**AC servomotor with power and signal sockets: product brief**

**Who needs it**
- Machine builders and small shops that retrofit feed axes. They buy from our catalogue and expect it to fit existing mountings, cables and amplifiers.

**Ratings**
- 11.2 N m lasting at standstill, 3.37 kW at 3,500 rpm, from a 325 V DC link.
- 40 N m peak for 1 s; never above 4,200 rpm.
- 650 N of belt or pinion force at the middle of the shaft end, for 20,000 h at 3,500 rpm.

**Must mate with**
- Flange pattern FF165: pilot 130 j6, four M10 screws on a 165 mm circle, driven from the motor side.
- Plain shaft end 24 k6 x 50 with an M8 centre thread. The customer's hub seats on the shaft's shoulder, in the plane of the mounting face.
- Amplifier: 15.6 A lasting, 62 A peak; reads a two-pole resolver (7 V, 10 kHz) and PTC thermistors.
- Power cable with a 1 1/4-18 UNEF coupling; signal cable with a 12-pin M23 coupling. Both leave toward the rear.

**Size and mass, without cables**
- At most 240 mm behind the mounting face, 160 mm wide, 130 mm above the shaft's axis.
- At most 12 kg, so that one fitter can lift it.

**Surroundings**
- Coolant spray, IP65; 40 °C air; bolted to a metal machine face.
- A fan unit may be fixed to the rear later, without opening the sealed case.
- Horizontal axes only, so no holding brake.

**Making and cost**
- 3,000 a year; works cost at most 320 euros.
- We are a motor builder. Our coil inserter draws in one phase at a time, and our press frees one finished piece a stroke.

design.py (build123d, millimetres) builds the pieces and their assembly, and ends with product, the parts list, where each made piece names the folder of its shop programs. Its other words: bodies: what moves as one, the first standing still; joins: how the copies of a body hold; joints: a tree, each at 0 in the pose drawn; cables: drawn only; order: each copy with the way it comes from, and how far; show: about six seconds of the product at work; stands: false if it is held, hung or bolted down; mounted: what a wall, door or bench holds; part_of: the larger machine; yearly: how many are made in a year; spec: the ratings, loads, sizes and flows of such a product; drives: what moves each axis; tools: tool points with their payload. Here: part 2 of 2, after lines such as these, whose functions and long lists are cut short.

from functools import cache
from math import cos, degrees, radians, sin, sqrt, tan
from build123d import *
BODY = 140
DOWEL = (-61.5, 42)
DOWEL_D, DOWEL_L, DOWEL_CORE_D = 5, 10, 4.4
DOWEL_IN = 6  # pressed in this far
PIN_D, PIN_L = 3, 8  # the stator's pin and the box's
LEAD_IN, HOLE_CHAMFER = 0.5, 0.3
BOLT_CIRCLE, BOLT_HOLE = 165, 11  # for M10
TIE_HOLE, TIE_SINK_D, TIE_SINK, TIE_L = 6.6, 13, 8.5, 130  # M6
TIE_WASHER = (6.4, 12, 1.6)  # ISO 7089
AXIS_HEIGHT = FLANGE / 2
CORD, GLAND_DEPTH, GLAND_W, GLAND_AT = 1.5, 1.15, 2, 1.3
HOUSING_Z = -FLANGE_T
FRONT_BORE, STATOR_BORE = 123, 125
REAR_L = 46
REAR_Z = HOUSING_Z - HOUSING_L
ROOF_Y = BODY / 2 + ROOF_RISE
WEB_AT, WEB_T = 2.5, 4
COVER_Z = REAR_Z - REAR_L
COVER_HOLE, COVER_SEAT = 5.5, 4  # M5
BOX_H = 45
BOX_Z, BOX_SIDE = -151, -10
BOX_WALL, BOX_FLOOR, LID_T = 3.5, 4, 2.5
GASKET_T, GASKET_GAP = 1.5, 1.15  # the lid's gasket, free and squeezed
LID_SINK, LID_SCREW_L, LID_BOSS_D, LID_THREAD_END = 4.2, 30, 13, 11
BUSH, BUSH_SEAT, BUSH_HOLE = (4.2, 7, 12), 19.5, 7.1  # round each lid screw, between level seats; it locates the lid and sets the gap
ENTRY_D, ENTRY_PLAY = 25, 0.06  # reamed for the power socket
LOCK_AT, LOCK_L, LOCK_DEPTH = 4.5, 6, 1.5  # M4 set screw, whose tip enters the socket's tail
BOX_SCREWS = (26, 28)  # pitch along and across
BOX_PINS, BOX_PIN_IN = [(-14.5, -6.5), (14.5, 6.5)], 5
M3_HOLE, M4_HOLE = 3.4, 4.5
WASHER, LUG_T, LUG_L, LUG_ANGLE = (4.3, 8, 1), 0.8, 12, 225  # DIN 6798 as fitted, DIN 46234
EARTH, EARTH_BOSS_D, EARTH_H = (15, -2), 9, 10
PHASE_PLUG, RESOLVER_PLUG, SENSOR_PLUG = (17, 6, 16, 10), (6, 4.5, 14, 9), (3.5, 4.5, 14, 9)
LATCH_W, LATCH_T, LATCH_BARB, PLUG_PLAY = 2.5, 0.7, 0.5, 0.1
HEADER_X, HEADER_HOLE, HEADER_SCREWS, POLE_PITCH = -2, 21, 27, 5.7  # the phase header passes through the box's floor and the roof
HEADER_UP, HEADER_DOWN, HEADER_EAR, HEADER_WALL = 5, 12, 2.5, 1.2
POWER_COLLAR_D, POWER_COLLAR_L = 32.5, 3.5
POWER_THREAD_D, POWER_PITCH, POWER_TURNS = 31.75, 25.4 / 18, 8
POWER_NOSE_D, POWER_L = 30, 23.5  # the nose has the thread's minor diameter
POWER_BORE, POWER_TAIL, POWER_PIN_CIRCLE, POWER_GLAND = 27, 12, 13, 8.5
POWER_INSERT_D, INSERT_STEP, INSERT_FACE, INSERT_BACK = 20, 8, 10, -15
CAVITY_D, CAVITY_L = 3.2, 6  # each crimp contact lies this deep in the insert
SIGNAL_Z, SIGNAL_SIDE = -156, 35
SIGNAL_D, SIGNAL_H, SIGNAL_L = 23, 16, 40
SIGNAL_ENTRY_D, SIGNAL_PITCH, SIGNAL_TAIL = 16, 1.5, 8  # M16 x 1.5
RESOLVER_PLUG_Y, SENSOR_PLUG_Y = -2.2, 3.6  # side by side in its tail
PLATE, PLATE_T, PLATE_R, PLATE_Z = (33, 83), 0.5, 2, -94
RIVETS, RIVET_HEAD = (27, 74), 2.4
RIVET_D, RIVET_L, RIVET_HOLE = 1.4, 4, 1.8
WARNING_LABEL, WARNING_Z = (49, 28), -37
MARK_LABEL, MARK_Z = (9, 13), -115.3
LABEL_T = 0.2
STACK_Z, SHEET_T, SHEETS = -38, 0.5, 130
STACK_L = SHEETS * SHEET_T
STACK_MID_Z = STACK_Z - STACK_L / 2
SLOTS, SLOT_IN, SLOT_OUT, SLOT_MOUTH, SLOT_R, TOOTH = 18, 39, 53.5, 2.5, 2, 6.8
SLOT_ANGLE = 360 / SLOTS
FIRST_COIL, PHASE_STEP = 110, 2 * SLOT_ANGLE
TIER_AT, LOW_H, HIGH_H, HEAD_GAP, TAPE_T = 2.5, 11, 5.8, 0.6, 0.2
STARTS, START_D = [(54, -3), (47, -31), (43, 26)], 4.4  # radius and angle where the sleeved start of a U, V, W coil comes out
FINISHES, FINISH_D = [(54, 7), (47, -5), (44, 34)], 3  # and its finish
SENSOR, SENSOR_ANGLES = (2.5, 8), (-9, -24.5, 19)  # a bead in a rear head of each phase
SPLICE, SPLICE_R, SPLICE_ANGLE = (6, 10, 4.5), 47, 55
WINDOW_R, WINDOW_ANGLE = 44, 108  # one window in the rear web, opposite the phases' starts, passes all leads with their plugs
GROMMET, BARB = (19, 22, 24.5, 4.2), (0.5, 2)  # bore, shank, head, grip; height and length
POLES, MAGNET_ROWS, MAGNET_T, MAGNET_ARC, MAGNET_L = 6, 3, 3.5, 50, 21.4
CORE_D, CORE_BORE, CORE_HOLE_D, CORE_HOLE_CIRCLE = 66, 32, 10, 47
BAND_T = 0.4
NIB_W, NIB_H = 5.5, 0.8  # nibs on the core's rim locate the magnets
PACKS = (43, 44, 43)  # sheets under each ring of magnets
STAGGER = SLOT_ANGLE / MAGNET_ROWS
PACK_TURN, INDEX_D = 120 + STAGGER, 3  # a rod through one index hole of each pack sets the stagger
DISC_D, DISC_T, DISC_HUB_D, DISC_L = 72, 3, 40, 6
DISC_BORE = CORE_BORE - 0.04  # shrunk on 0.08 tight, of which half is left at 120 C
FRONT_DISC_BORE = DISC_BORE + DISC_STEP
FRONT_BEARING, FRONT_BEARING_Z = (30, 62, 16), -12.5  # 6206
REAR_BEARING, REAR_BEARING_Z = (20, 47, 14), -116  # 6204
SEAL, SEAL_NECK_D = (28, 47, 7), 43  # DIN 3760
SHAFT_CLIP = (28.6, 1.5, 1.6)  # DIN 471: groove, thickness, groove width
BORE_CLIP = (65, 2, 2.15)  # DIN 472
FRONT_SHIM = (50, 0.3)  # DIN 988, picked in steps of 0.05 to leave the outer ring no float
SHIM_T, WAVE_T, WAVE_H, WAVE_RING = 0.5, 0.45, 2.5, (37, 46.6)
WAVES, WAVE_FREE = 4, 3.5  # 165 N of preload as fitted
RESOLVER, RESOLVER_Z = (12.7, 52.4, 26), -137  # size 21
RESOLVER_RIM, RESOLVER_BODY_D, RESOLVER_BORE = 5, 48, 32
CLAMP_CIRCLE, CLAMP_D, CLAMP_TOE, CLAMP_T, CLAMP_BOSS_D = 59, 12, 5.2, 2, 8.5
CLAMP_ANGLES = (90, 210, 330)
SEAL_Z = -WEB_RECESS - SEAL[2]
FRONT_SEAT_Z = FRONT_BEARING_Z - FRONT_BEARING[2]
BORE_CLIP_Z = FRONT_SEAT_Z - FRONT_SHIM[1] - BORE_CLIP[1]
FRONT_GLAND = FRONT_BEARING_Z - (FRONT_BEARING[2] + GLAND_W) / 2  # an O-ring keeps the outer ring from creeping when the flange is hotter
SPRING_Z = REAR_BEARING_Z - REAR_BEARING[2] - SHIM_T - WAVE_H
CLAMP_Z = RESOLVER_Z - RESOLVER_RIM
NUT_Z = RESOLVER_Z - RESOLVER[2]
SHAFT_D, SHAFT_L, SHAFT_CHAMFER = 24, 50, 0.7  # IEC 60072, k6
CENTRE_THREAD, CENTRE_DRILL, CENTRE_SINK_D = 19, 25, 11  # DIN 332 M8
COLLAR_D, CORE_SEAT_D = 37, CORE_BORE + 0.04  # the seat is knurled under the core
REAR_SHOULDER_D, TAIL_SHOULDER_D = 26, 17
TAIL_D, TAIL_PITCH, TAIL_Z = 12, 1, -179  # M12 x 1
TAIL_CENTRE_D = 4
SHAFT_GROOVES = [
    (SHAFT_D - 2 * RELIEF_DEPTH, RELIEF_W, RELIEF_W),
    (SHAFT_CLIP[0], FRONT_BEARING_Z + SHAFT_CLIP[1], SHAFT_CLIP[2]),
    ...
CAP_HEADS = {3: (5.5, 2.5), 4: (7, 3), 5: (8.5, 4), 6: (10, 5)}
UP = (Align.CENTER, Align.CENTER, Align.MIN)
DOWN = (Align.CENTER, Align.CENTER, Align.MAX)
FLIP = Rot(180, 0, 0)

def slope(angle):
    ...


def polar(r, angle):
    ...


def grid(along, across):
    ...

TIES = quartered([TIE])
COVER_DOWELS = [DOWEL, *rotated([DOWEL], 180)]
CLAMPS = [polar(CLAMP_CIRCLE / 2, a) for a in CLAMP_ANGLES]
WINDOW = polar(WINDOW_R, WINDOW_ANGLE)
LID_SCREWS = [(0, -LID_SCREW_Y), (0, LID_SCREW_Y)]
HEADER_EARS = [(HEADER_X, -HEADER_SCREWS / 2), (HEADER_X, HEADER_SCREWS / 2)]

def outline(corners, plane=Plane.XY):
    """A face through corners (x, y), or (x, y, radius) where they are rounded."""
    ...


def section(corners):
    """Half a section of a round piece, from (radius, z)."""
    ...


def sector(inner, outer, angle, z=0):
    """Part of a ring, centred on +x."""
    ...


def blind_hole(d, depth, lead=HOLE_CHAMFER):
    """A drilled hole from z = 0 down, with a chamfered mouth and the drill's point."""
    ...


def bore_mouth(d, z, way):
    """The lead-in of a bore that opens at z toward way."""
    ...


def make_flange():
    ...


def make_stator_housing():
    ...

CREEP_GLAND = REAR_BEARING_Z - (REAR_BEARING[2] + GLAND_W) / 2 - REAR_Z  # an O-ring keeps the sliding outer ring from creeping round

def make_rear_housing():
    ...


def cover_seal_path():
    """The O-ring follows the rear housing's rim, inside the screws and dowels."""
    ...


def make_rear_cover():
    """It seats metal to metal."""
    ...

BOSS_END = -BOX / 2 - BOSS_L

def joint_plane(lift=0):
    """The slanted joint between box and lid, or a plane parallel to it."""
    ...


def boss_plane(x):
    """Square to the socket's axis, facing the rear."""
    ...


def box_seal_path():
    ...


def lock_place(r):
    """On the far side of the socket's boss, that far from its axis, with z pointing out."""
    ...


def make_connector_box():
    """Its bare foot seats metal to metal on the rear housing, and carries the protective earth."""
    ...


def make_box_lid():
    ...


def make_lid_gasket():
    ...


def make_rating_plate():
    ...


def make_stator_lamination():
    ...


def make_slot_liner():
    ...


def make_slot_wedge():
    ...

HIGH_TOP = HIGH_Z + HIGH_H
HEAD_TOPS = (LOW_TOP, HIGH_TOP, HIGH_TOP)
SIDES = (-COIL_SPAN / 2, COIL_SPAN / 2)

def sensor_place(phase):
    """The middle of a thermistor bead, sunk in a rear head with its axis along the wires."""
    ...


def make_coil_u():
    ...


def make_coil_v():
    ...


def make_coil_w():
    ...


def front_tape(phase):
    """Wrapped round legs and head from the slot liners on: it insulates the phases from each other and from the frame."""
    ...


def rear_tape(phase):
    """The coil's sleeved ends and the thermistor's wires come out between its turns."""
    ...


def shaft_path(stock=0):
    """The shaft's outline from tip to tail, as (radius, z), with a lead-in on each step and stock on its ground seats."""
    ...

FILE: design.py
def make_shaft():
    with BuildPart() as shaft:
        revolve(section([(0, SHAFT_L), *shaft_path(), (0, TAIL_Z)]))
        for d, z, width in SHAFT_GROOVES:
            revolve(section([(d / 2, z), (COLLAR_D, z), (COLLAR_D, z - width), (d / 2, z - width)]), mode=Mode.SUBTRACT)
        # centre thread for drawing a hub on, and the tail's centre
        with Locations((0, 0, SHAFT_L)):
            add(blind_hole(6.8, CENTRE_DRILL, 0), mode=Mode.SUBTRACT)
            Cylinder(8 / 2, CENTRE_THREAD, align=DOWN, mode=Mode.SUBTRACT)
            Cone(0, CENTRE_SINK_D / 2, CENTRE_SINK_D / 2 / slope(30), align=DOWN, mode=Mode.SUBTRACT)
        with Locations((0, 0, TAIL_Z)):
            Cone(TAIL_CENTRE_D / 2, 0, TAIL_CENTRE_D / 2 / slope(30), align=UP, mode=Mode.SUBTRACT)
    return shaft.part


@cache
def rotor_lamination_sketch():
    with BuildSketch() as sketch:
        Circle(CORE_D / 2)
        with PolarLocations(CORE_D / 2, POLES):
            RectangleRounded(2 * NIB_H, NIB_W, 0.3)
        Circle(CORE_BORE / 2, mode=Mode.SUBTRACT)
        with Locations([polar(CORE_HOLE_CIRCLE / 2, row * PACK_TURN) for row in (-1, 0, 1)]):
            Circle(INDEX_D / 2, mode=Mode.SUBTRACT)
        with PolarLocations(CORE_HOLE_CIRCLE / 2, POLES, 180 / POLES):
            Circle(CORE_HOLE_D / 2, mode=Mode.SUBTRACT)
    return sketch.sketch


def make_rotor_lamination():
    """The press frees one piece a stroke, so it has a strip of its own and doesn't come from the stator's slug"""
    with BuildPart() as lamination:
        extrude(rotor_lamination_sketch(), amount=SHEET_T)
    return lamination.part


def rotor_disc(bore):
    """Its flat side, at z = 0, closes the core."""
    with BuildPart() as disc:
        revolve(section([*bore_mouth(bore, 0, -1)[::-1], (DISC_D / 2, 0), (DISC_D / 2, DISC_T - LEAD_IN), (DISC_D / 2 - LEAD_IN, DISC_T),
                         (DISC_HUB_D / 2, DISC_T), (DISC_HUB_D / 2, DISC_L), *bore_mouth(bore, DISC_L, 1)]))
    return disc.part


def make_balancing_disc():
    return rotor_disc(DISC_BORE)


def make_front_balancing_disc():
    return rotor_disc(FRONT_DISC_BORE)


def make_magnet():
    with BuildPart() as magnet:
        extrude(sector(CORE_D / 2 + 0.03, CORE_D / 2 + MAGNET_T, MAGNET_ARC), amount=MAGNET_L / 2, both=True)
    return magnet.part


def ring(bore, outside, width):
    with BuildPart() as part:
        Cylinder(outside / 2, width, align=UP)
        Hole(bore / 2)
    return part.part


def make_rotor_band():
    return ring(CORE_D + 2 * MAGNET_T, CORE_D + 2 * (MAGNET_T + BAND_T), STACK_L)


@cache
def resolver_clamp_sketch():
    """A thick washer with a flat: the flat side laps the resolver's rim, the round side rests on the heel."""
    with BuildSketch() as sketch:
        Circle(CLAMP_D / 2)
        split(bisect_by=Plane.YZ.offset(-CLAMP_TOE), keep=Keep.TOP)
        Circle(M3_HOLE / 2, mode=Mode.SUBTRACT)
    return sketch.sketch


def make_resolver_clamp():
    with BuildPart() as clamp:
        extrude(resolver_clamp_sketch(), amount=CLAMP_T)
    return clamp.part


# ---------------------------------------------------------------- bought parts


def bearing_split(size):
    """Outside of the inner ring."""
    return size[0] + 0.32 * (size[1] - size[0])


def inner_ring(size):
    with BuildPart() as part:
        add(ring(size[0], bearing_split(size), size[2]))
        chamfer(part.edges().filter_by(GeomType.CIRCLE).sort_by(SortBy.RADIUS)[:2], HOLE_CHAMFER)
    return part.part


def outer_ring(size):
    """With its shields, which stand back from the faces."""
    r, land, outside, w = bearing_split(size) / 2 + 0.1, size[1] / 2 - 0.16 * (size[1] - size[0]), size[1] / 2, size[2]
    with BuildPart() as part:
        revolve(section([(r, 0.3), (land, 0.3), (land, 0), (outside, 0), (outside, w), (land, w), (land, w - 0.3), (r, w - 0.3)]))
        chamfer(part.edges().filter_by(GeomType.CIRCLE).sort_by(SortBy.RADIUS)[-2:], HOLE_CHAMFER)
    return part.part


def make_shaft_seal():
    """Its back, at z = 0, sits on the shoulder; the greased lip faces out, against spray and gear oil, and presses on the shaft."""
    r, outside, w = SEAL[0] / 2, SEAL[1] / 2 + 0.1, SEAL[2]
    with BuildPart() as seal:
        revolve(section([(r + 0.8, 0), (outside - 0.5, 0), (outside, -0.5), (outside, -w), (outside - 2, -w), (outside - 2, -1.8),
                         (r + 2.4, -1.8), (r + 2.4, -6), (r + 0.8, -6), (r - 0.15, -4.8), (r + 0.8, -3)]))
    return seal.part


def circlip(groove, t, back, lug, way):
    """An eccentric ring with two eyes; way is 1 on a shaft, -1 in a bore."""
    r = groove / 2
    with BuildPart() as clip:
        with BuildSketch():
            with Locations((-way * back / 4, 0)):
                free = Circle(r + way * back * 3 / 4, mode=Mode.PRIVATE)
            if way > 0:
                add(free)
                Circle(r, mode=Mode.SUBTRACT)
            else:
                Circle(r)
                add(free, mode=Mode.SUBTRACT)
            add(sector(*sorted((r, r + way * lug)), 40))
            with Locations((r, 0)):
                Rectangle(3 * lug, r / 5, mode=Mode.SUBTRACT)
            with PolarLocations(r + way * lug * 0.55, 2, -13, 52):
                Circle(lug / 5, mode=Mode.SUBTRACT)
        extrude(amount=t)
    return clip.part


def make_shaft_circlip():
    return circlip(SHAFT_CLIP[0], SHAFT_CLIP[1], 3.5, 5, 1)


def make_bore_circlip():
    return circlip(BORE_CLIP[0], BORE_CLIP[1], 5.5, 7.3, -1)


def make_wave_spring():
    """As fitted, squeezed from its free height; the crests stand 0.1 into the shim and the shoulder."""
    swing = (WAVE_H + 0.2 - WAVE_T) / 2
    rims = [Edge.make_spline([Vector(*polar(d / 2, a), swing * (1 + cos(radians(WAVES * a)))) for a in range(0, 360, 5)], periodic=True)
            for d in WAVE_RING]
    with BuildPart() as spring:
        add(Solid.extrude(Face.make_surface_from_curves(*rims), (0, 0, WAVE_T)))
    return spring.part


def make_resolver_stator():
    with BuildPart() as stator:
        Cylinder(RESOLVER[1] / 2, RESOLVER_RIM, align=DOWN)
        Cylinder(RESOLVER_BODY_D / 2, RESOLVER[2], align=DOWN)
        Hole(RESOLVER_BORE / 2)
    return stator.part


def make_resolver_rotor():
    """A sleeve with the rotor's winding and the rotary transformer."""
    with BuildPart() as rotor:
        Cylinder(TAIL_SHOULDER_D / 2 + 1, RESOLVER[2], align=DOWN)
        with Locations((0, 0, -2), (0, 0, -14)):
            Cylinder(RESOLVER_BORE / 2 - 0.4, 10, align=DOWN)
        Hole(RESOLVER[0] / 2)
    return rotor.part


def make_resolver_nut():
    """Self-locking, with a nylon ring in its collar."""
    with BuildPart() as nut:
        with BuildSketch():
            RegularPolygon(18 / 2, 6, major_radius=False)
        extrude(amount=10.8)
        Cylinder(17 / 2, 14.4, align=UP)
        Hole(TAIL_D / 2)
    return nut.part


POWER_PINS = [polar(POWER_PIN_CIRCLE / 2, a) for a in range(30, 360, 60)]


def make_power_socket():
    """The shell; its collar bears at z = 0, and its plain tail is pushed into the box. The coupling thread is drawn as rings"""
    crest, root, start = POWER_THREAD_D / 2, POWER_NOSE_D / 2, POWER_COLLAR_L + 0.3
    tail, gland = (ENTRY_D - ENTRY_PLAY) / 2, ENTRY_D / 2 - GLAND_DEPTH
    thread = [(r, start + (k + f) * POWER_PITCH) for k in range(POWER_TURNS) for r, f in ((root, 0.1), (crest, 0.45), (crest, 0.55), (root, 0.9))]
    with BuildPart() as shell:
        revolve(section([(POWER_INSERT_D / 2, -POWER_TAIL), (tail - LEAD_IN, -POWER_TAIL), (tail, LEAD_IN - POWER_TAIL),
                         (tail, -POWER_GLAND - GLAND_W), (gland, -POWER_GLAND - GLAND_W), (gland, -POWER_GLAND), (tail, -POWER_GLAND), (tail, 0),
                         (POWER_COLLAR_D / 2, 0), (POWER_COLLAR_D / 2, POWER_COLLAR_L), (root, POWER_COLLAR_L), *thread, (root, POWER_L - 0.4),
                         (root - 0.4, POWER_L), (POWER_BORE / 2, POWER_L), (POWER_BORE / 2, INSERT_STEP), (POWER_INSERT_D / 2, INSERT_STEP)]))
        # the key that lets the plug in one way only
        with Locations((0, POWER_BORE / 2, INSERT_FACE)):
            Box(2.4, 2.4, POWER_L - INSERT_FACE - 2, align=UP)
        # the set screw's hole, which holds the shell with its key up
        with Locations(Pos(LOCK_DEPTH - ENTRY_D / 2, 0, -LOCK_AT) * Rot(0, -90, 0)):
            Cylinder(4.1 / 2, LOCK_L, align=UP, mode=Mode.SUBTRACT)
    return shell.part


def make_power_insert():
    """Crimp contacts snap in from behind, each deep in a cavity of its own; they are drawn as one with it"""
    with BuildPart() as insert:
        revolve(section([(0, INSERT_BACK), (POWER_INSERT_D / 2, INSERT_BACK), (POWER_INSERT_D / 2, INSERT_STEP),
                         (POWER_BORE / 2, INSERT_STEP), (POWER_BORE / 2, INSERT_FACE), (0, INSERT_FACE)]))
        with Locations([(x, y, INSERT_FACE) for x, y in POWER_PINS]):
            Cylinder(2.4 / 2, POWER_L - 4 - INSERT_FACE, align=UP)
        with Locations([(x, y, INSERT_BACK) for x, y in POWER_PINS]):
            Cylinder(CAVITY_D / 2, CAVITY_L, align=UP, mode=Mode.SUBTRACT)
    return insert.part


def plug(width, depth, length, engaged):
    """Its tip is at z = 0 and it goes in upward. The latch springs from the tip, on +x."""
    wall, arm, catch = depth / 2, depth / 2 + 2 * LATCH_T, 2 - engaged
    with BuildPart() as part:
        Box(depth, width, length, align=DOWN)
        chamfer(part.faces().sort_by(Axis.Z)[-1].edges(), HOLE_CHAMFER)
        extrude(outline([(wall, -0.5), (arm - 0.5, -0.5), (arm, -1), (arm, catch + 2), (arm + LATCH_BARB, catch), (arm, catch), (arm, 2 - length),
                         (arm - LATCH_T, 2 - length), (arm - LATCH_T, -1.5), (wall, -1.5)], Plane.XZ), amount=LATCH_W / 2, both=True)
    return part.part


def plug_room(width, depth, length, engaged):
    """The cavity for that plug, with a channel for its latch and a notch for the barb."""
    arm = depth / 2 + 2 * LATCH_T + PLUG_PLAY
    with BuildPart() as room:
        Box(depth + 2 * PLUG_PLAY, width + 2 * PLUG_PLAY, engaged, align=DOWN)
        Box(arm, LATCH_W + 2 * PLUG_PLAY, engaged, align=(Align.MIN, Align.CENTER, Align.MAX))
        with Locations((0, 0, 2 - engaged)):
            Box(arm + LATCH_BARB, LATCH_W + 2 * PLUG_PLAY, 2.5, align=(Align.MIN, Align.CENTER, Align.MIN))
    return room.part


def make_phase_header():
    """Its ears bear on the box's floor at z = 0; the plug enters from below."""
    width, depth, _, engaged = PHASE_PLUG
    with BuildPart() as header:
        with BuildSketch(Plane.XY.offset(-HEADER_DOWN)):
            RectangleRounded(depth + 2 * HEADER_WALL, width + 2 * HEADER_WALL, HEADER_WALL)
            Rectangle(depth / 2 + 2 * LATCH_T + LATCH_BARB + HEADER_WALL, LATCH_W + 2 * HEADER_WALL, align=(Align.MIN, Align.CENTER))
        extrude(amount=HEADER_DOWN + HEADER_UP)
        with BuildSketch():
            SlotCenterToCenter(HEADER_SCREWS, 6, rotation=90)
            with GridLocations(0, HEADER_SCREWS, 1, 2):
                Circle(M3_HOLE / 2, mode=Mode.SUBTRACT)
        extrude(amount=HEADER_EAR)
        with Locations((0, 0, engaged - HEADER_DOWN)):
            add(plug_room(*PHASE_PLUG), mode=Mode.SUBTRACT)
        with Locations((0, 0, HEADER_UP)):
            with GridLocations(0, POLE_PITCH, 1, 3):
                Cylinder(CAVITY_D / 2, HEADER_UP, align=DOWN, mode=Mode.SUBTRACT)
    return header.part


def in_signal_tail(y, size):
    """Where a plug's tip sits in the signal socket."""
    return Pos(-1, y, size[3] - SIGNAL_TAIL)


def make_signal_socket():
    """It bears at z = 0, and its mouth points to -x. It comes wired to a header in its tail, which is drawn as one with it"""
    mouth = Plane((-SIGNAL_L, 0, SIGNAL_H), z_dir=(1, 0, 0))
    with BuildPart() as socket:
        revolve(section([(0, -SIGNAL_TAIL), (SIGNAL_ENTRY_D / 2, -SIGNAL_TAIL), (SIGNAL_ENTRY_D / 2, 0), (8.7, 0), (8.7, GLAND_DEPTH),
                         (10.7, GLAND_DEPTH), (10.7, 0), (12, 0), (12, 2), (9.5, 2), (9.5, SIGNAL_H), (0, SIGNAL_H)]))
        with BuildSketch(Plane.XY.offset(2)):
            RegularPolygon(20 / 2, 6, major_radius=False)
        extrude(amount=3)
        with Locations((0, 0, SIGNAL_H)):
            Sphere(11)
        with Locations(mouth):
            Cylinder(10.5, SIGNAL_L, align=UP)
            with Locations((0, 0, 3)):
                Cylinder(SIGNAL_D / 2, 10, align=UP)
            Cylinder(9.5, 12, align=UP, mode=Mode.SUBTRACT)
            with Locations((0, 0, 5)):
                with PolarLocations(6, 9):
                    Cylinder(0.5, 8, align=UP)
                with PolarLocations(2.3, 3):
                    Cylinder(0.5, 8, align=UP)
        for y, size in ((RESOLVER_PLUG_Y, RESOLVER_PLUG), (SENSOR_PLUG_Y, SENSOR_PLUG)):
            with Locations(in_signal_tail(y, size)):
                add(plug_room(*size), mode=Mode.SUBTRACT)
    return socket.part


def grommet(bore, shank, head, grip):
    """Its head bears at z = 0; the shank is a little over its hole, and the barb catches behind the wall."""
    r, tip = shank / 2 + 0.1, -grip - BARB[1]
    with BuildPart() as part:
        revolve(section([(bore / 2, 1.5), (head / 2, 1.5), (head / 2, 0), (r, 0), (r, -grip), (shank / 2 + BARB[0], -grip),
                         (shank / 2 - BARB[0], tip), (bore / 2, tip)]))
    return part.part


def make_earth_lug():
    with BuildPart() as lug:
        with BuildSketch():
            Circle(WASHER[1] / 2)
            Rectangle(9, 4, align=(Align.MIN, Align.CENTER))
            Circle(WASHER[0] / 2, mode=Mode.SUBTRACT)
        extrude(amount=LUG_T)
        with Locations(Plane((LUG_L, 0, 2.2), z_dir=(1, 0, 0))):
            Cylinder(2.2, 6, align=DOWN)
    return lug.part


def make_lock_washer():
    """Its teeth lock the screw and bite through to bare metal."""
    with BuildPart() as washer:
        add(ring(*WASHER))
        with PolarLocations(WASHER[1] / 2, 11):
            Box(2, 0.4, WASHER[2], align=UP, mode=Mode.SUBTRACT)
    return washer.part


@cache
def cap_screw(d, length):
    head, key = CAP_HEADS[d]
    with BuildPart() as screw:
        Cylinder(head / 2, d, align=UP)
        chamfer(screw.edges().sort_by(Axis.Z)[-1], d / 10)
        Cylinder(d / 2, length, align=DOWN)
        with BuildSketch(Plane.XY.offset(d)):
            RegularPolygon(key / 2, 6, major_radius=False)
        extrude(amount=-0.55 * d, mode=Mode.SUBTRACT)
    return screw.part


def make_lock_screw():
    """ISO 4026 M4; its top is at z = 0."""
    with BuildPart() as screw:
        Cylinder(4 / 2, LOCK_L, align=DOWN)
        chamfer(screw.edges().sort_by(Axis.Z)[0], 0.45)
        with BuildSketch():
            RegularPolygon(2 / 2, 6, major_radius=False)
        extrude(amount=-2.3, mode=Mode.SUBTRACT)
    return screw.part


def make_star_splice():
    """Crimped flat, in its insulating cap."""
    with BuildPart() as splice:
        Box(*SPLICE, align=DOWN)
        fillet(splice.edges().filter_by(Axis.Y), 1.2)
    return splice.part


def make_rivet():
    """Grooved pin with a round head; the ridges stand over its hole."""
    with BuildPart() as rivet:
        Cylinder(RIVET_HEAD / 2, 0.8, align=UP)
        fillet(rivet.edges().sort_by(Axis.Z)[-1], 0.75)
        Cylinder(RIVET_D / 2 + 0.02, RIVET_L, align=DOWN)
    return rivet.part


def pin(d, length):
    with BuildPart() as part:
        Cylinder(d / 2, length, align=UP)
        chamfer(part.edges().filter_by(GeomType.CIRCLE), d / 10)
    return part.part


def o_ring(mean_d):
    """As fitted: stretched or gathered to the middle of its gland."""
    with BuildPart() as part:
        Torus(mean_d / 2, CORD / 2)
    return part.part


def laid_o_ring(path):
    """As fitted: laid in a groove that follows the rim of that sketch."""
    rim = path.face().outer_wire()
    with BuildPart() as part:
        with BuildSketch(Plane(rim @ 0, z_dir=rim % 0)):
            Circle(CORD / 2)
        sweep(path=rim)
    return part.part


def label(size):
    with BuildPart() as part:
        with BuildSketch():
            RectangleRounded(*size, 0.8)
        extrude(amount=LABEL_T)
    return part.part


# ---------------------------------------------------------------- places

MOTOR = Location(Plane((0, 0, AXIS_HEIGHT), x_dir=(0, 1, 0), z_dir=(1, 0, 0)))
ROOF = AXIS_HEIGHT + BODY / 2
ON_BOX = Pos(BOX_Z, BOX_SIDE, AXIS_HEIGHT + ROOF_Y)
ON_BOSS = ON_BOX * Location(boss_plane(BOSS_END))
ON_HEADER = ON_BOX * Pos(HEADER_X, 0, BOX_FLOOR)
ON_PHASE_PLUG = ON_HEADER * Pos(0, 0, PHASE_PLUG[3] - HEADER_DOWN)
ON_SIGNAL = Pos(SIGNAL_Z, SIGNAL_SIDE, AXIS_HEIGHT + ROOF_Y)
ON_RESOLVER_PLUG = ON_SIGNAL * in_signal_tail(RESOLVER_PLUG_Y, RESOLVER_PLUG)
ON_SENSOR_PLUG = ON_SIGNAL * in_signal_tail(SENSOR_PLUG_Y, SENSOR_PLUG)
ON_LUG = ON_BOX * Pos(*EARTH, EARTH_H) * Rot(0, 0, LUG_ANGLE)
ON_JOINT = ON_BOX * Location(joint_plane())
FRONT_O_RING, REAR_O_RING, POWER_O_RING, SIGNAL_O_RING, BOX_O_RING, COVER_O_RING = 120, 122, 22, 18, 45, 148  # bores
# the three packs of the core are staggered, which skews the poles by one slot; north and south take turns round each
PACK_ROWS = [row for row, count in zip((-1, 0, 1), PACKS) for _ in range(count)]
PACK_MIDDLES = [sum(PACKS[:k]) + PACKS[k] / 2 for k in range(MAGNET_ROWS)]
NORTH_PLACES, SOUTH_PLACES = ([(STACK_Z - middle * SHEET_T, (k + 0.5) * 360 / POLES + row * STAGGER)
                               for row, middle in zip((-1, 0, 1), PACK_MIDDLES) for k in range(first, POLES, 2)] for first in (0, 1))
FIRST_OF_PHASE = (0, 0, 2)  # the three coils whose starts lie opposite the window


def at(z, spot=(0, 0), angle=0):
    """A place on the motor: station, spot in the section, and turn about the axis."""
    return MOTOR * Pos(*spot, z) * Rot(0, 0, angle)


def coil_angles(phase):
    return [FIRST_COIL + phase * PHASE_STEP + k * 120 for k in range(3)]


def on_sensor(phase):
    return at(STACK_MID_Z, angle=coil_angles(phase)[FIRST_OF_PHASE[phase]]) * sensor_place(phase) * Pos(0, 0, -SENSOR[1] / 2)


if __name__ == "__main__":
    stator_lamination, rotor_lamination = make_stator_lamination(), make_rotor_lamination()
    slot_liner, slot_wedge, magnet = make_slot_liner(), make_slot_wedge(), make_magnet()
    coil_u, coil_v, coil_w = make_coil_u(), make_coil_v(), make_coil_w()
    front_tapes, rear_tapes = ([tape(phase) for phase in range(3)] for tape in (front_tape, rear_tape))
    resolver_clamp, rivet = make_resolver_clamp(), make_rivet()
    dowel, small_pin, bead, lock_washer = pin(DOWEL_D, DOWEL_L), pin(PIN_D, PIN_L), pin(*SENSOR), make_lock_washer()
    tie_washer, bush = ring(*TIE_WASHER), ring(*BUSH)
    squeeze = (GASKET_T - GASKET_GAP) / 2
    gland = GLAND_AT + GLAND_W / 2
    assembly = Compound(children=[
        at(0) * make_flange(),  # Flange-1
        at(HOUSING_Z) * make_stator_housing(),  # Stator housing-1
        at(REAR_Z) * make_rear_housing(),  # Rear housing-1
        at(COVER_Z) * make_rear_cover(),  # Rear cover-1
        at(COVER_Z - GLAND_DEPTH / 2) * laid_o_ring(cover_seal_path()),  # Cover O-ring-1
        at(HOUSING_Z - gland) * o_ring(FRONT_BORE - GLAND_DEPTH),  # Front O-ring-1
        at(REAR_Z + gland) * o_ring(STATOR_BORE - GLAND_DEPTH),  # Rear O-ring-1
        *[at(-TIE_SINK, spot) * tie_washer for spot in TIES],  # Tie washer
        *[at(TIE_WASHER[2] - TIE_SINK, spot) * cap_screw(6, TIE_L) for spot in TIES],  # Tie screw
        *[at(COVER_Z - COVER_SEAT, spot) * FLIP * cap_screw(5, 16) for spot in TIES],  # Cover screw
        at(HOUSING_Z - DOWEL_IN, DOWEL) * dowel,  # Dowel-1
        at(REAR_Z + DOWEL_IN, DOWEL) * FLIP * dowel,  # Dowel-2
        *[at(REAR_Z - REAR_L + DOWEL_IN, spot) * FLIP * dowel for spot in COVER_DOWELS],  # Dowel
        *[at(STACK_Z - (k + 1) * SHEET_T) * stator_lamination for k in range(SHEETS)],  # Stator lamination
        Pos(PLATE_Z, 0, ROOF - PIN_L - 0.7) * small_pin,  # Stator pin-1
        *[at(STACK_MID_Z, angle=k * SLOT_ANGLE) * slot_liner for k in range(SLOTS)],  # Slot liner
        *[at(STACK_MID_Z, angle=k * SLOT_ANGLE) * slot_wedge for k in range(SLOTS)],  # Slot wedge
        *[at(STACK_MID_Z, angle=a) * coil_u for a in coil_angles(0)],  # Coil U
        *[at(STACK_MID_Z, angle=a) * coil_v for a in coil_angles(1)],  # Coil V
        *[at(STACK_MID_Z, angle=a) * coil_w for a in coil_angles(2)],  # Coil W
        *[at(STACK_MID_Z, angle=a) * front_tapes[0] for a in coil_angles(0)],  # Front tape U
        *[at(STACK_MID_Z, angle=a) * front_tapes[1] for a in coil_angles(1)],  # Front tape V
        *[at(STACK_MID_Z, angle=a) * front_tapes[2] for a in coil_angles(2)],  # Front tape W
        *[at(STACK_MID_Z, angle=a) * rear_tapes[0] for a in coil_angles(0)],  # Rear tape U
        *[at(STACK_MID_Z, angle=a) * rear_tapes[1] for a in coil_angles(1)],  # Rear tape V
        *[at(STACK_MID_Z, angle=a) * rear_tapes[2] for a in coil_angles(2)],  # Rear tape W
        *[on_sensor(phase) * bead for phase in range(3)],  # Thermistor
        at(STACK_MID_Z - HIGH_TOP - TAPE_T, polar(SPLICE_R, SPLICE_ANGLE), SPLICE_ANGLE) * make_star_splice(),  # Star splice-1
        at(REAR_Z - WEB_AT, WINDOW) * grommet(*GROMMET),  # Grommet-1
        at(0) * make_shaft(),  # Shaft-1
        *[at(STACK_Z - (k + 1) * SHEET_T, angle=row * PACK_TURN) * rotor_lamination for k, row in enumerate(PACK_ROWS)],  # Rotor lamination
        at(STACK_Z) * make_front_balancing_disc(),  # Front balancing disc-1
        at(STACK_Z - STACK_L) * FLIP * make_balancing_disc(),  # Balancing disc-1
        *[at(z, angle=angle) * magnet for z, angle in NORTH_PLACES],  # North magnet
        *[at(z, angle=angle) * magnet for z, angle in SOUTH_PLACES],  # South magnet
        at(STACK_Z - STACK_L) * make_rotor_band(),  # Rotor band-1
        at(FRONT_SEAT_Z) * inner_ring(FRONT_BEARING),  # Front bearing inner ring-1
        at(FRONT_SEAT_Z) * outer_ring(FRONT_BEARING),  # Front bearing outer ring-1
        at(FRONT_BEARING_Z) * make_shaft_circlip(),  # Shaft circlip-1
        at(FRONT_GLAND + GLAND_W / 2) * o_ring(FRONT_BEARING[1] + GLAND_DEPTH),  # Front seat O-ring-1
        at(FRONT_SEAT_Z - FRONT_SHIM[1]) * ring(FRONT_SHIM[0], FRONT_BEARING[1] - 0.1, FRONT_SHIM[1]),  # Front shim-1
        at(BORE_CLIP_Z) * make_bore_circlip(),  # Bore circlip-1
        at(SEAL_Z) * FLIP * make_shaft_seal(),  # Shaft seal-1
        at(REAR_BEARING_Z - REAR_BEARING[2]) * inner_ring(REAR_BEARING),  # Rear bearing inner ring-1
        at(REAR_BEARING_Z - REAR_BEARING[2]) * outer_ring(REAR_BEARING),  # Rear bearing outer ring-1
        at(REAR_Z + CREEP_GLAND + GLAND_W / 2) * o_ring(REAR_BEARING[1] + GLAND_DEPTH),  # Seat O-ring-1
        at(SPRING_Z + WAVE_H) * ring(WAVE_RING[0], REAR_BEARING[1] - 0.1, SHIM_T),  # Shim-1
        at(SPRING_Z - 0.1) * make_wave_spring(),  # Wave spring-1
        at(RESOLVER_Z) * make_resolver_rotor(),  # Resolver rotor-1
        at(NUT_Z) * FLIP * make_resolver_nut(),  # Resolver nut-1
        at(RESOLVER_Z) * make_resolver_stator(),  # Resolver stator-1
        *[at(CLAMP_Z - CLAMP_T, spot, a) * resolver_clamp for spot, a in zip(CLAMPS, CLAMP_ANGLES)],  # Resolver clamp
        *[at(CLAMP_Z - CLAMP_T, spot) * FLIP * cap_screw(3, 8) for spot in CLAMPS],  # Clamp screw
        ON_BOX * Pos(0, 0, GLAND_DEPTH / 2) * laid_o_ring(box_seal_path()),  # Box O-ring-1
        *[ON_BOX * Pos(x, y, -BOX_PIN_IN) * small_pin for x, y in BOX_PINS],  # Box pin
        ON_BOX * make_connector_box(),  # Connector box-1
        *[ON_BOX * Pos(x, y, BOX_FLOOR) * lock_washer for x, y in grid(*BOX_SCREWS)],  # Box washer
        *[ON_BOX * Pos(x, y, BOX_FLOOR + WASHER[2]) * cap_screw(4, 12) for x, y in grid(*BOX_SCREWS)],  # Box screw
        ON_HEADER * make_phase_header(),  # Phase header-1
        *[ON_BOX * Pos(x, y, BOX_FLOOR + HEADER_EAR) * cap_screw(3, 6) for x, y in HEADER_EARS],  # Header screw
        ON_PHASE_PLUG * plug(*PHASE_PLUG),  # Phase plug-1
        ON_LUG * make_earth_lug(),  # Earth lug-1

        ON_LUG * Pos(0, 0, LUG_T) * lock_washer,  # Earth washer-1
        ON_LUG * Pos(0, 0, LUG_T + WASHER[2]) * cap_screw(4, 8),  # Earth screw-1
        ON_BOSS * make_power_socket(),  # Power socket-1
        ON_BOSS * make_power_insert(),  # Power insert-1
        ON_BOSS * Pos(0, 0, -POWER_GLAND - GLAND_W / 2) * o_ring(ENTRY_D - GLAND_DEPTH),  # Power O-ring-1
        ON_BOX * lock_place(ENTRY_D / 2 - LOCK_DEPTH + LOCK_L) * make_lock_screw(),  # Lock screw-1
        ON_SIGNAL * make_signal_socket(),  # Signal socket-1
        ON_SIGNAL * Pos(0, 0, GLAND_DEPTH / 2) * o_ring(SIGNAL_O_RING + CORD),  # Signal O-ring-1
        ON_RESOLVER_PLUG * plug(*RESOLVER_PLUG),  # Resolver plug-1
        ON_SENSOR_PLUG * plug(*SENSOR_PLUG),  # Thermistor plug-1
        *[ON_BOX * Pos(x, y, BUSH_SEAT) * bush for x, y in LID_SCREWS],  # Lid bush
        ON_JOINT * Pos(0, 0, -squeeze) * make_lid_gasket(),  # Lid gasket-1
        ON_BOX * make_box_lid(),  # Box lid-1
        *[ON_BOX * Pos(x, y, BOX_H - LID_SINK) * cap_screw(4, LID_SCREW_L) for x, y in LID_SCREWS],  # Lid screw
        Pos(PLATE_Z, 0, ROOF) * make_rating_plate(),  # Rating plate-1
        *[Pos(PLATE_Z + x, y, ROOF + PLATE_T) * rivet for x, y in grid(*RIVETS)],  # Rivet
        Pos(WARNING_Z, 0, ROOF) * label(WARNING_LABEL),  # Warning label-1
        Pos(MARK_Z, 0, ROOF) * label(MARK_LABEL),  # Mark label-1
    ])

# ---------------------------------------------------------------- product


def copies(name, count):
    return [f"{name}-{k + 1}" for k in range(count)]


def made(name, material, finish, **more):
    return {name: {"folder": name.lower().replace(" ", "_"), "material": material, "finish": finish, **more}}


def bought(name, what, material, finish, grams, **more):
    return {name: {"bought": what, "material": material, "finish": finish, "grams": grams, **more}}


def seal(name, bore):
    return {name: {"bought": f"ORING {bore}x{CORD}", "material": "rubber FKM"}}


def thread(male, d, pitch, start, end):
    return {"male": male, "d": d, "pitch": pitch, "from": list(start), "to": list(end)}


def put(names, way, travel):
    return {"put": [names] if isinstance(names, str) else names, "from": list(way), "travel": travel}


def wound(names):
    return {"put": names, "in_place": "wound"}


def on_motor(r, angle, z):
    return list(at(z, polar(r, angle)).position)


def point(place, x=0, y=0, z=0):
    return list((place * Pos(x, y, z)).position)


def cable(d, finish, *way):
    return {"d": d, "finish": finish, "through": [["frame", *p] if len(p) == 2 else ["frame", p] for p in way]}


FRONT, REAR, ABOVE = (1, 0, 0), (-1, 0, 0), (0, 0, 1)
PAINT = "#2b2b2f paint"
STATOR_SHEETS, ROTOR_SHEETS = copies("Stator lamination", SHEETS), copies("Rotor lamination", SHEETS)
LINERS, WEDGES = copies("Slot liner", SLOTS), copies("Slot wedge", SLOTS)
MAGNETS = dict(zip(copies("North magnet", len(NORTH_PLACES)) + copies("South magnet", len(SOUTH_PLACES)), NORTH_PLACES + SOUTH_PLACES))
COILS, FRONT_TAPES, REAR_TAPES = ([copies(f"{kind} {phase}", 3) for phase in "UVW"] for kind in ("Coil", "Front tape", "Rear tape"))
SENSORS = copies("Thermistor", 3)
DISCS = ["Front balancing disc-1", "Balancing disc-1"]
WINDING = "enamelled copper winding wire, grade 2, 4 x 0.8 mm, 27 turns"
TAPE = f"glass-cloth insulating tape, class F, half lapped to {TAPE_T}"
MAGNET_NAME = f"NdFeB arc magnet N35UH, R{CORE_D / 2:g} x {MAGNET_T} x {MAGNET_L}, {MAGNET_ARC} degrees"
RESOLVER_NAME = "frameless resolver, size 21, 2 poles, 7 V 10 kHz"
POWER_NAME = f"push-in power socket {ENTRY_D}, coupling to MIL-DTL-5015 size 20, 6 crimp pins, 500 V 23 A"
FRONT_BEARING_NAME = "ball bearing 6206-2Z C3, 30 x 62 x 16"
WASHER_NAME = "serrated lock washer DIN 6798 A 4.3"

LEAD_D, LINK_D, SENSOR_WIRE_D = 3, 2.5, 1
PHASE_PINS, PHASE_POLES, EARTH_PIN = (1, 0, 2), (0, -1, 1), 4  # of U, V, W in the power socket and the header
LEAD_COLOURS, SLEEVED = ("black plastic", "brown plastic", "grey plastic"), "#e8e0c8 plastic"
IN_WINDOW = [(7.5, 0), (2, 7.5), (-2, -7.5)]  # U, V, W, outward and sideways from its middle
BEFORE_WEB, BEHIND_WEB = REAR_Z - WEB_AT + 1.5, REAR_Z - WEB_AT - GROMMET[3] - BARB[1]
LACED_Z = STACK_MID_Z - HIGH_TOP - TAPE_T - LINK_D / 2  # links lie on the rear heads
UNPLUG = [[0, 0, -PHASE_PLUG[3] - 1], [-50, 0, 0]]


def outlet(phase, k, ends=STARTS):
    """Radius, angle and station where an end of a phase's coil k comes out; coil 0 starts opposite the window."""
    r, angle = ends[phase]
    return r, coil_angles(phase)[FIRST_OF_PHASE[phase]] + angle + k * 120, STACK_MID_Z - HEAD_TOPS[phase]


def through_window(x, y):
    return [(point(at(z, WINDOW, WINDOW_ANGLE), x, y), REAR) for z in (BEFORE_WEB, BEHIND_WEB)]


def phase_lead(phase):
    """From a rear coil head straight through the window to the phase plug."""
    return cable(LEAD_D, LEAD_COLOURS[phase], (on_motor(*outlet(phase, 0)), REAR), *through_window(*IN_WINDOW[phase]),
                 (point(ON_PHASE_PLUG, 0, PHASE_POLES[phase] * POLE_PITCH, -PHASE_PLUG[2]), ABOVE))


def in_insert(k):
    """Into a cavity of the power socket, to its contact."""
    return [(point(ON_BOSS, *POWER_PINS[k], z), REAR) for z in (INSERT_BACK, INSERT_BACK + CAVITY_L)]


def box_lead(phase):
    """From the phase header to the power socket."""
    return cable(LEAD_D, LEAD_COLOURS[phase], *[(point(ON_HEADER, 0, PHASE_POLES[phase] * POLE_PITCH, z), ABOVE) for z in (0, HEADER_UP + 3)],
                 *in_insert(PHASE_PINS[phase]))


def laced(phase, k, end):
    """From the finish of a phase's coil k along the rear heads to that angle, each phase at its own radius."""
    finish = outlet(phase, k, FINISHES)
    start = finish[1] + 2
    return [on_motor(*finish), *[on_motor(STARTS[phase][0], start + (end - start) % 360 * n / 4, LACED_Z) for n in range(5)]]


def link(phase, k):
    """From the finish of a phase's coil k to the start of the next, in a glass-silicone sleeve."""
    start = outlet(phase, k + 1)
    return cable(LINK_D, SLEEVED, *laced(phase, k, start[1] - 3), on_motor(*start))


def star_lead(phase):
    """From the finish of a phase's last coil to the splice, sleeved."""
    side, splice = (1.5, 0, -1.5)[phase], at(LACED_Z, polar(SPLICE_R, SPLICE_ANGLE), SPLICE_ANGLE)
    return cable(LINK_D, SLEEVED, *laced(phase, 2, SPLICE_ANGLE - 18), point(splice, side, -SPLICE[1] / 2, -1))


def at_bead(phase):
    """The end of a thermistor bead, beside the coil's start, and a point just outside the tape."""
    r, angle, z = outlet(phase, 0)
    return [point(on_sensor(phase), z=SENSOR[1] * (SENSOR_ANGLES[phase] > STARTS[phase][1])), on_motor(r, angle, z - 1.5)]


def sensor_lead(phase, side):
    """From an end of the thermistor chain through the window, and under the roof to its plug."""
    return cable(SENSOR_WIRE_D, "white plastic", *at_bead(phase), *through_window(-4, side),
                 (point(at(BOX_Z + 2, (SIGNAL_SIDE / 2, WINDOW_R - side))), (0, 1, 0)), (point(ON_SENSOR_PLUG, side, 0, -SENSOR_PLUG[2]), ABOVE))


def slots_of(phase, k):
    return [round((coil_angles(phase)[k] + side) / SLOT_ANGLE) % SLOTS for side in SIDES]


def winding_steps(phase):
    """The inserter draws a phase's wedges in with its coils; then its thermistor is laid in, and its heads are taped and pressed."""
    return [put([WEDGES[slot] for k in range(3) for slot in slots_of(phase, k)], REAR, 90), wound(COILS[phase]),
            put(SENSORS[phase], REAR, 25), wound(FRONT_TAPES[phase] + REAR_TAPES[phase])]


product = {
    "name": "AC servomotor",
    "yearly": 3000,
    "pieces": {
        # pilot, seats, joint faces (the box's foot and the roof too) and the earth lug's seat are masked and stay bright; one finish a piece
        **made("Flange", "aluminium A380", PAINT),
        **made("Stator housing", "aluminium 6063-T6", PAINT),
        **made("Rear housing", "aluminium A380", PAINT),
        **made("Rear cover", "aluminium A380", PAINT),
        **made("Connector box", "aluminium A380", PAINT),
        **made("Box lid", "aluminium A380", PAINT),
        **made("Shaft", "steel C45", "steel"),
        **made("Stator lamination", "electrical steel M400-50A", "steel"),
        **made("Rotor lamination", "electrical steel M400-50A", "steel"),
        **made("Balancing disc", "aluminium 6061-T6", "aluminium"),
        **made("Front balancing disc", "aluminium 6061-T6", "aluminium"),
        **made("Slot liner", "PET", "#e8e0c8 plastic"),
        **made("Slot wedge", "PET", "#e8e0c8 plastic"),
        **made("Resolver clamp", "steel DC01", "zinc steel"),
        **made("Lid gasket", "rubber FKM", "black rubber"),
        **made("Rating plate", "aluminium 5052-H32", "#55585a paint"),
        # only wire and tape are bought: the maker winds the coils, their wraps and the band; each is drawn as one solid
        **bought("Coil U", WINDING, "copper", "copper", 146),
        **bought("Coil V", WINDING, "copper", "copper", 149),
        **bought("Coil W", WINDING, "copper", "copper", 137),
        **{f"{end} tape {phase}": {"bought": TAPE, "material": "glass fibre", "finish": "#e8e0c8 plastic", "grams": 1}
           for end in ("Front", "Rear") for phase in "UVW"},
        **bought("Rotor band", "glass-fibre banding tape with resin, 0.4 thick as wound", "glass fibre", "#d8cf9a plastic", 11),
        **bought("North magnet", f"{MAGNET_NAME}, north outward", "NdFeB", "nickel", 17),
        **bought("South magnet", f"{MAGNET_NAME}, south outward", "NdFeB", "nickel", 17),
        **bought("Front bearing inner ring", FRONT_BEARING_NAME, "bearing steel 100Cr6", "steel", 60),
        **bought("Front bearing outer ring", FRONT_BEARING_NAME, "bearing steel 100Cr6", "steel", 140),
        "Rear bearing inner ring": {"bought": "BEARING 6204"},
        "Rear bearing outer ring": {"bought": "BEARING 6204"},
        **bought("Shaft circlip", "circlip DIN 471 30 x 1.5", "spring steel", "blackened steel", 3.3, flexible=True),
        **bought("Bore circlip", "circlip DIN 472 62 x 2", "spring steel", "blackened steel", 11, flexible=True),
        **bought("Wave spring", f"wave spring washer {WAVE_RING[0]} x {WAVE_RING[1]} x {WAVE_T}, {WAVES} waves, free height {WAVE_FREE}, 165 N at {WAVE_H}",
                 "spring steel", "blackened steel", 2.2, flexible=True),
        **bought("Shim", "shim ring DIN 988 37 x 47 x 0.5", "spring steel", "steel", 2.5),
        **bought("Front shim", f"shim ring DIN 988 {FRONT_SHIM[0]} x {FRONT_BEARING[1]} x {FRONT_SHIM[1]}", "spring steel", "steel", 2.5),
        **bought("Shaft seal", "radial shaft seal DIN 3760 A 28 x 47 x 7 FKM", "rubber FKM", "#5a3a28 rubber", 11),
        **seal("Front O-ring", FRONT_O_RING),
        **seal("Rear O-ring", REAR_O_RING),
        **seal("Front seat O-ring", FRONT_BEARING[1]),
        **seal("Seat O-ring", REAR_BEARING[1]),
        **seal("Power O-ring", POWER_O_RING),
        **seal("Signal O-ring", SIGNAL_O_RING),
        **bought("Cover O-ring", f"O-ring {COVER_O_RING} x {CORD} FKM, laid in a shaped groove", "rubber FKM", "black rubber", 1.5),
        **bought("Box O-ring", f"O-ring {BOX_O_RING} x {CORD} FKM, laid in a shaped groove", "rubber FKM", "black rubber", 0.5),
        **bought("Resolver stator", RESOLVER_NAME, "steel", "steel", 170),
        **bought("Resolver rotor", RESOLVER_NAME, "steel", "steel", 85),
        "Resolver nut": {"bought": f"ISO10511 M{TAIL_D}x{TAIL_PITCH}"},
        **bought("Thermistor", "bead of a triple PTC thermistor DIN 44082, 140 C, in a polyester shrink cap", "PET", "white plastic", 0.3),
        **bought("Star splice", "insulated closed-end crimp splice, 6 mm2", "copper", "white plastic", 1.5),
        **bought("Power socket", POWER_NAME, "aluminium", "#a9b2ae zinc", 24),
        **bought("Power insert", POWER_NAME, "PBT-GF30 V0", "black plastic", 18),
        **bought("Signal socket", "signal socket M23, 12 pins, angled, rotatable, with inner header, 60 V 7 A, M16 x 1.5", "zinc", "nickel", 70,
                 threads=[thread(True, SIGNAL_ENTRY_D, SIGNAL_PITCH, (0, 0, 0), (0, 0, -SIGNAL_TAIL))]),
        **bought("Phase header", "panel header, 3 crimp contacts at 5.7, keyed, 600 V 23 A, 130 C", "PA6-GF30 V0", "black plastic", 5),
        **bought("Phase plug", "latching plug, 3 crimp contacts at 5.7, keyed, 600 V 23 A, 130 C", "PA6-GF30 V0", "black plastic", 4),
        **bought("Resolver plug", "latching plug, 6 crimp contacts at 2, keyed, 60 V 2 A", "PA6 V0", "white plastic", 0.6),
        **bought("Thermistor plug", "latching plug, 2 crimp contacts at 2, keyed, 60 V 2 A", "PA6 V0", "white plastic", 0.3),
        **bought("Grommet", f"lead grommet {GROMMET[0]} x {GROMMET[1]}, silicone", "silicone", "black rubber", 1),
        **bought("Lid bush", f"steel spacer bush {BUSH[0]} x {BUSH[1]} x {BUSH[2]}", "stainless steel 303", "steel", 2.3),
        **bought("Earth lug", "ring terminal DIN 46234 4-2.5", "copper", "tin", 1),
        **bought("Box washer", WASHER_NAME, "spring steel", "zinc steel", 0.15),
        **bought("Earth washer", WASHER_NAME, "spring steel", "zinc steel", 0.15),
        **bought("Rivet", "round head grooved pin ISO 8746 1.4 x 4", "stainless steel 304", "steel", 0.1),
        **bought("Warning label", "self-adhesive polyester label 49 x 28", "PET", "#3a3a3c plastic", 0.3),
        **bought("Mark label", "self-adhesive polyester label 9 x 13", "PET", "white plastic", 0.05),
        # all screws but the earth screw are set with threadlocker, which isn't listed as a join
        # torques: tie 6 N m (5 kN cold, 10 kN hot: 130 MPa under the washer), cover 4.5, box and earth 2.5, lid 2, clamps 0.8, header 0.3
        "Tie screw": {"bought": f"ISO4762 M6x{TIE_L}"},
        "Tie washer": {"bought": "ISO7089 M6"},
        "Cover screw": {"bought": "ISO4762 M5x16", "finish": "blackened steel"},
        "Box screw": {"bought": "ISO4762 M4x12"},
        "Lid screw": {"bought": f"ISO4762 M4x{LID_SCREW_L}"},
        "Earth screw": {"bought": "ISO4762 M4x8"},
        "Clamp screw": {"bought": "ISO4762 M3x8"},
        "Header screw": {"bought": "ISO4762 M3x6"},
        "Lock screw": {"bought": f"ISO4026 M4x{LOCK_L}"},
        "Dowel": {"bought": f"ISO2338 {DOWEL_D}x{DOWEL_L}"},
        "Stator pin": {"bought": f"ISO2338 {PIN_D}x{PIN_L}"},
        "Box pin": {"bought": f"ISO2338 {PIN_D}x{PIN_L}"},
    },
    "bodies": {
        "frame": ["Flange-1", "Stator housing-1"],
        "rotor": ["Shaft-1", *ROTOR_SHEETS, *MAGNETS, *DISCS, "Rotor band-1", "Front bearing inner ring-1",
                  "Rear bearing inner ring-1", "Shaft circlip-1", "Resolver rotor-1", "Resolver nut-1"],
    },
    "joins": [
        # both stacks are bonded by the varnish on their sheets
        *[[a, b, "glue"] for stack in (STATOR_SHEETS, ROTOR_SHEETS) for a, b in zip(stack, stack[1:])],
        # a bonded shrink fit: the housing goes on at 150 C over retaining compound; the first two sheets lie over the bore's relief
        *[[sheet, "Stator housing-1", "press"] for sheet in STATOR_SHEETS[2:]],
        *[[piece, "Shaft-1", "press"] for piece in (*ROTOR_SHEETS, *DISCS, "Front bearing inner ring-1", "Rear bearing inner ring-1")],
        # the winding is impregnated with resin; a liner or magnet is bonded to every sheet that it lies on, and one is named
        *[[liner, STATOR_SHEETS[SHEETS // 2], "glue"] for liner in LINERS],
        *[[COILS[phase][k], in_slots[slot], "glue"] for in_slots in (LINERS, WEDGES) for phase in range(3) for k in range(3) for slot in slots_of(phase, k)],
        *[[tapes[phase][k], COILS[phase][k], "glue"] for tapes in (FRONT_TAPES, REAR_TAPES) for phase in range(3) for k in range(3)],
        *[[SENSORS[phase], COILS[phase][k], "glue"] for phase, k in enumerate(FIRST_OF_PHASE)],
        ["Star splice-1", "Rear tape W-3", "glue"],
        *[[name, ROTOR_SHEETS[int((STACK_Z - z) / SHEET_T)], "glue"] for name, (z, _) in MAGNETS.items()],
        *[["Rotor band-1", name, "glue"] for name in MAGNETS],
        ["Stator pin-1", "Stator housing-1", "press"],
        *[[name, "Rear housing-1", "press"] for name in copies("Box pin", 2)],
        *[[dowel, seat, "press"] for dowel, seat in zip(copies("Dowel", 4), 2 * ["Stator housing-1"] + 2 * ["Rear housing-1"])],
        ["Shaft seal-1", "Flange-1", "press"],
        ["Front bearing outer ring-1", "Flange-1", "press"],
        # the O-ring's squeeze keeps the outer ring from turning, but lets it slide under the spring
        ["Seat O-ring-1", "Rear bearing outer ring-1", "press"],
        ["Shaft circlip-1", "Shaft-1", "snap"],
        ["Bore circlip-1", "Flange-1", "snap"],
        ["Grommet-1", "Rear housing-1", "snap"],
        ["Phase plug-1", "Phase header-1", "snap"],
        *[[name, "Signal socket-1", "snap"] for name in ("Resolver plug-1", "Thermistor plug-1")],
        *[[name, "Stator housing-1", "press"] for name in copies("Rivet", 4)],
        ["Warning label-1", "Stator housing-1", "glue"],
        ["Mark label-1", "Stator housing-1", "glue"],
    ],
    "joints": [{"name": "shaft", "type": "hinge", "on": "frame", "moves": "rotor", "at": [0, 0, AXIS_HEIGHT], "axis": [1, 0, 0]}],
    # 0.71 N m/A hot and 0.78 cold; the peak is an estimate; 4200 rpm at most. The lasting torque falls with speed, from 11.2 N m
    # at standstill (15.6 A, 215 W of loss) to 9.2 N m at 3500 rpm (3.37 kW, 245 W of loss); on a machine's face both rise under 90 K
    "drives": [{"joint": "shaft", "by": ["Coil U-1", "North magnet-4"], "rated": 11.2, "peak": 40, "speed": 25200, "brake": False}],
    "tools": [{"on": "Shaft-1", "at": [SHAFT_L / 2, 0, AXIS_HEIGHT], "payload_kg": 65}],
    # Supply, all from the servo amplifier in its cabinet, which also holds the fuses, the stop circuit and safe torque off:
    #   phases U, V, W: from a 325 V DC link, 15.6 A, 62 A peak for 1 s; power socket -> 2.5 mm2 leads -> phase header and plug
    #     -> 2.5 mm2 leads -> three coils in series -> star splice
    #   protective earth: power socket -> 2.5 mm2 lead -> lug and screw in the box -> its bare foot, screwed metal to metal onto the
    #     rear housing -> stator housing -> the core, which is shrunk in
    #   resolver: 7 V, 10 kHz, 50 mA; signal socket -> resolver plug -> six-core cable (excitation, sine, cosine)
    #   thermistors: 2.5 V, 1 mA; signal socket -> thermistor plug -> the beads in V, U and W, in series
    "cables": [
        *[phase_lead(phase) for phase in range(3)],
        *[box_lead(phase) for phase in range(3)],
        # the earth lead passes beside the header
        cable(LEAD_D, "#9ab82e plastic", (point(ON_LUG, LUG_L, 0, 2.2), (*polar(1, LUG_ANGLE), 0)),
              (point(ON_BOX, HEADER_X - 1, -13.5, 14), (-1, 0, 0.3)), *in_insert(EARTH_PIN)),
        *[link(phase, k) for phase in range(3) for k in range(2)],
        *[star_lead(phase) for phase in range(3)],
        cable(3.5, "grey plastic", (on_motor(RESOLVER_BODY_D / 2, 50, SIGNAL_Z), (0, *polar(1, 50))),
              (point(ON_RESOLVER_PLUG, 0, 0, -RESOLVER_PLUG[2]), ABOVE)),
        sensor_lead(1, 1),
        *[cable(SENSOR_WIRE_D, "white plastic", *at_bead(0), on_motor(*outlet(0, 0)[:2], LACED_Z), *at_bead(phase)[::-1]) for phase in (1, 2)],
        sensor_lead(2, -1),
    ],
    "order": [
        put("Stator housing-1", ABOVE, 10),
        put("Stator pin-1", ABOVE, 12),
        {"group": "stator", "steps": [
            # the sheets of both cores stack up in the die's chute, and are baked into packs
            *[put(sheet, REAR, 1) for sheet in STATOR_SHEETS],
            put(LINERS, REAR, 70),
            *[step for phase in range(3) for step in winding_steps(phase)],
            put("Star splice-1", REAR, 20),
        ]},
        # the core's notch runs along the pin
        put("@stator", REAR, 112),
        put("Dowel-1", FRONT, 10),
        put("Dowel-2", REAR, 10),
        {"group": "drive end", "steps": [
            put("Flange-1", ABOVE, 10),
            put("Front O-ring-1", REAR, 25),
            put("Front seat O-ring-1", REAR, 20),
            put(["Front bearing inner ring-1", "Front bearing outer ring-1"], REAR, 25),
            put("Front shim-1", REAR, 10),
            put("Bore circlip-1", REAR, 10),
            {"group": "rotor", "steps": [
                put("Shaft-1", ABOVE, 10),
                put("Front balancing disc-1", REAR, 155),
                # the three packs are bonded on a mandrel, and go onto the knurl in one stroke
                {"group": "rotor core", "steps": [put(sheet, REAR, 1) for sheet in ROTOR_SHEETS]},
                put("@rotor core", REAR, 143),
                put("Balancing disc-1", REAR, 85),
                *[put(name, (0, *polar(1, angle)), 10) for name, (_, angle) in MAGNETS.items()],
                wound(["Rotor band-1"]),
                put(["Rear bearing inner ring-1", "Rear bearing outer ring-1"], REAR, 70),
            ]},
            put("@rotor", REAR, 86),
            put("Shaft circlip-1", FRONT, 65),
            put("Shaft seal-1", FRONT, 60),
        ]},
        put("@drive end", FRONT, 173),
        {"group": "rear end", "steps": [
            put("Rear housing-1", ABOVE, 10),
            put("Rear O-ring-1", FRONT, 20),
            put("Grommet-1", FRONT, 25),
            put("Wave spring-1", FRONT, 25),
            put("Shim-1", FRONT, 25),
            put("Seat O-ring-1", FRONT, 15),
            put(["Dowel-3", "Dowel-4"], REAR, 10),
            put(copies("Box pin", 2), ABOVE, 10),
        ]},
        # the window slides over the stator's leads, which are laced into one stiff bundle
        put("@rear end", REAR, 68),
        put(copies("Tie washer", 4), FRONT, 15),
        put(copies("Tie screw", 4), FRONT, 140),
        put(["Resolver rotor-1", "Resolver stator-1"], REAR, 50),
        put("Resolver nut-1", REAR, 20),
        put(copies("Resolver clamp", 3), REAR, 35),
        put(copies("Clamp screw", 3), REAR, 40),
        put("Signal O-ring-1", ABOVE, 5),
        put("Signal socket-1", ABOVE, 10),
        {"group": "box", "steps": [
            put("Connector box-1", ABOVE, 10),
            {"group": "power socket", "steps": [put(["Power socket-1", "Power insert-1"], ABOVE, 10), put("Power O-ring-1", FRONT, 10)]},
            put("@power socket", REAR, 20),
            put("Lock screw-1", (0, 1, 0), 25),
            # the header's leads are clicked into the socket from inside, once it is locked
            put("Phase header-1", ABOVE, 55),
            put(copies("Header screw", 2), ABOVE, 50),
            put("Box O-ring-1", (0, 0, -1), 15),
        ]},
        put("@box", ABOVE, 35),
        put(copies("Box washer", 4), ABOVE, 45),
        put(copies("Box screw", 4), ABOVE, 55),
        put("Earth lug-1", ABOVE, 40),
        put("Earth washer-1", ABOVE, 40),
        put("Earth screw-1", ABOVE, 45),
        # the plugs go in by hand or gripper through the open rear end
        *[{"put": [name], "path": UNPLUG} for name in ("Phase plug-1", "Resolver plug-1", "Thermistor plug-1")],
        {"group": "cover", "steps": [put("Rear cover-1", ABOVE, 10), put("Cover O-ring-1", FRONT, 10)]},
        put("@cover", REAR, 25),
        put(copies("Cover screw", 4), REAR, 30),
        put(copies("Lid bush", 2), ABOVE, 30),
        put("Lid gasket-1", ABOVE, 40),
        put("Box lid-1", ABOVE, 40),
        put(copies("Lid screw", 2), ABOVE, 30),
        put("Rating plate-1", ABOVE, 5),
        put(copies("Rivet", 4), ABOVE, 8),
        put(["Warning label-1", "Mark label-1"], ABOVE, 5),
    ],
    "show": [
        {"move": {"shaft": 90}, "seconds": 0.6},
        {"move": {"shaft": 180}, "seconds": 0.6},
        {"move": {"shaft": 1260}, "seconds": 2.8, "steady": True},
        {"move": {"shaft": 0}, "seconds": 2},
    ],
    "stands": False,
    "mounted": ["Flange-1"],
    "part_of": "machine tool feed axis",
    "spec": {
        "size": [268, 142, 187],
        "grams": 9800,
        "volts": 325,
        "watts": 3370,
        "ip": 65,
        "mates": [["Flange-1", f"PCD {BOLT_CIRCLE}"], ["Shaft-1", "M8"]],
        "loads": [
            {"on": "Shaft-1", "newtons": 650, "way": [0, 0, -1], "at": [SHAFT_L / 2, 0, AXIS_HEIGHT]},
            {"joint": "shaft", "newton_metres": 40},
        ],
    },
}
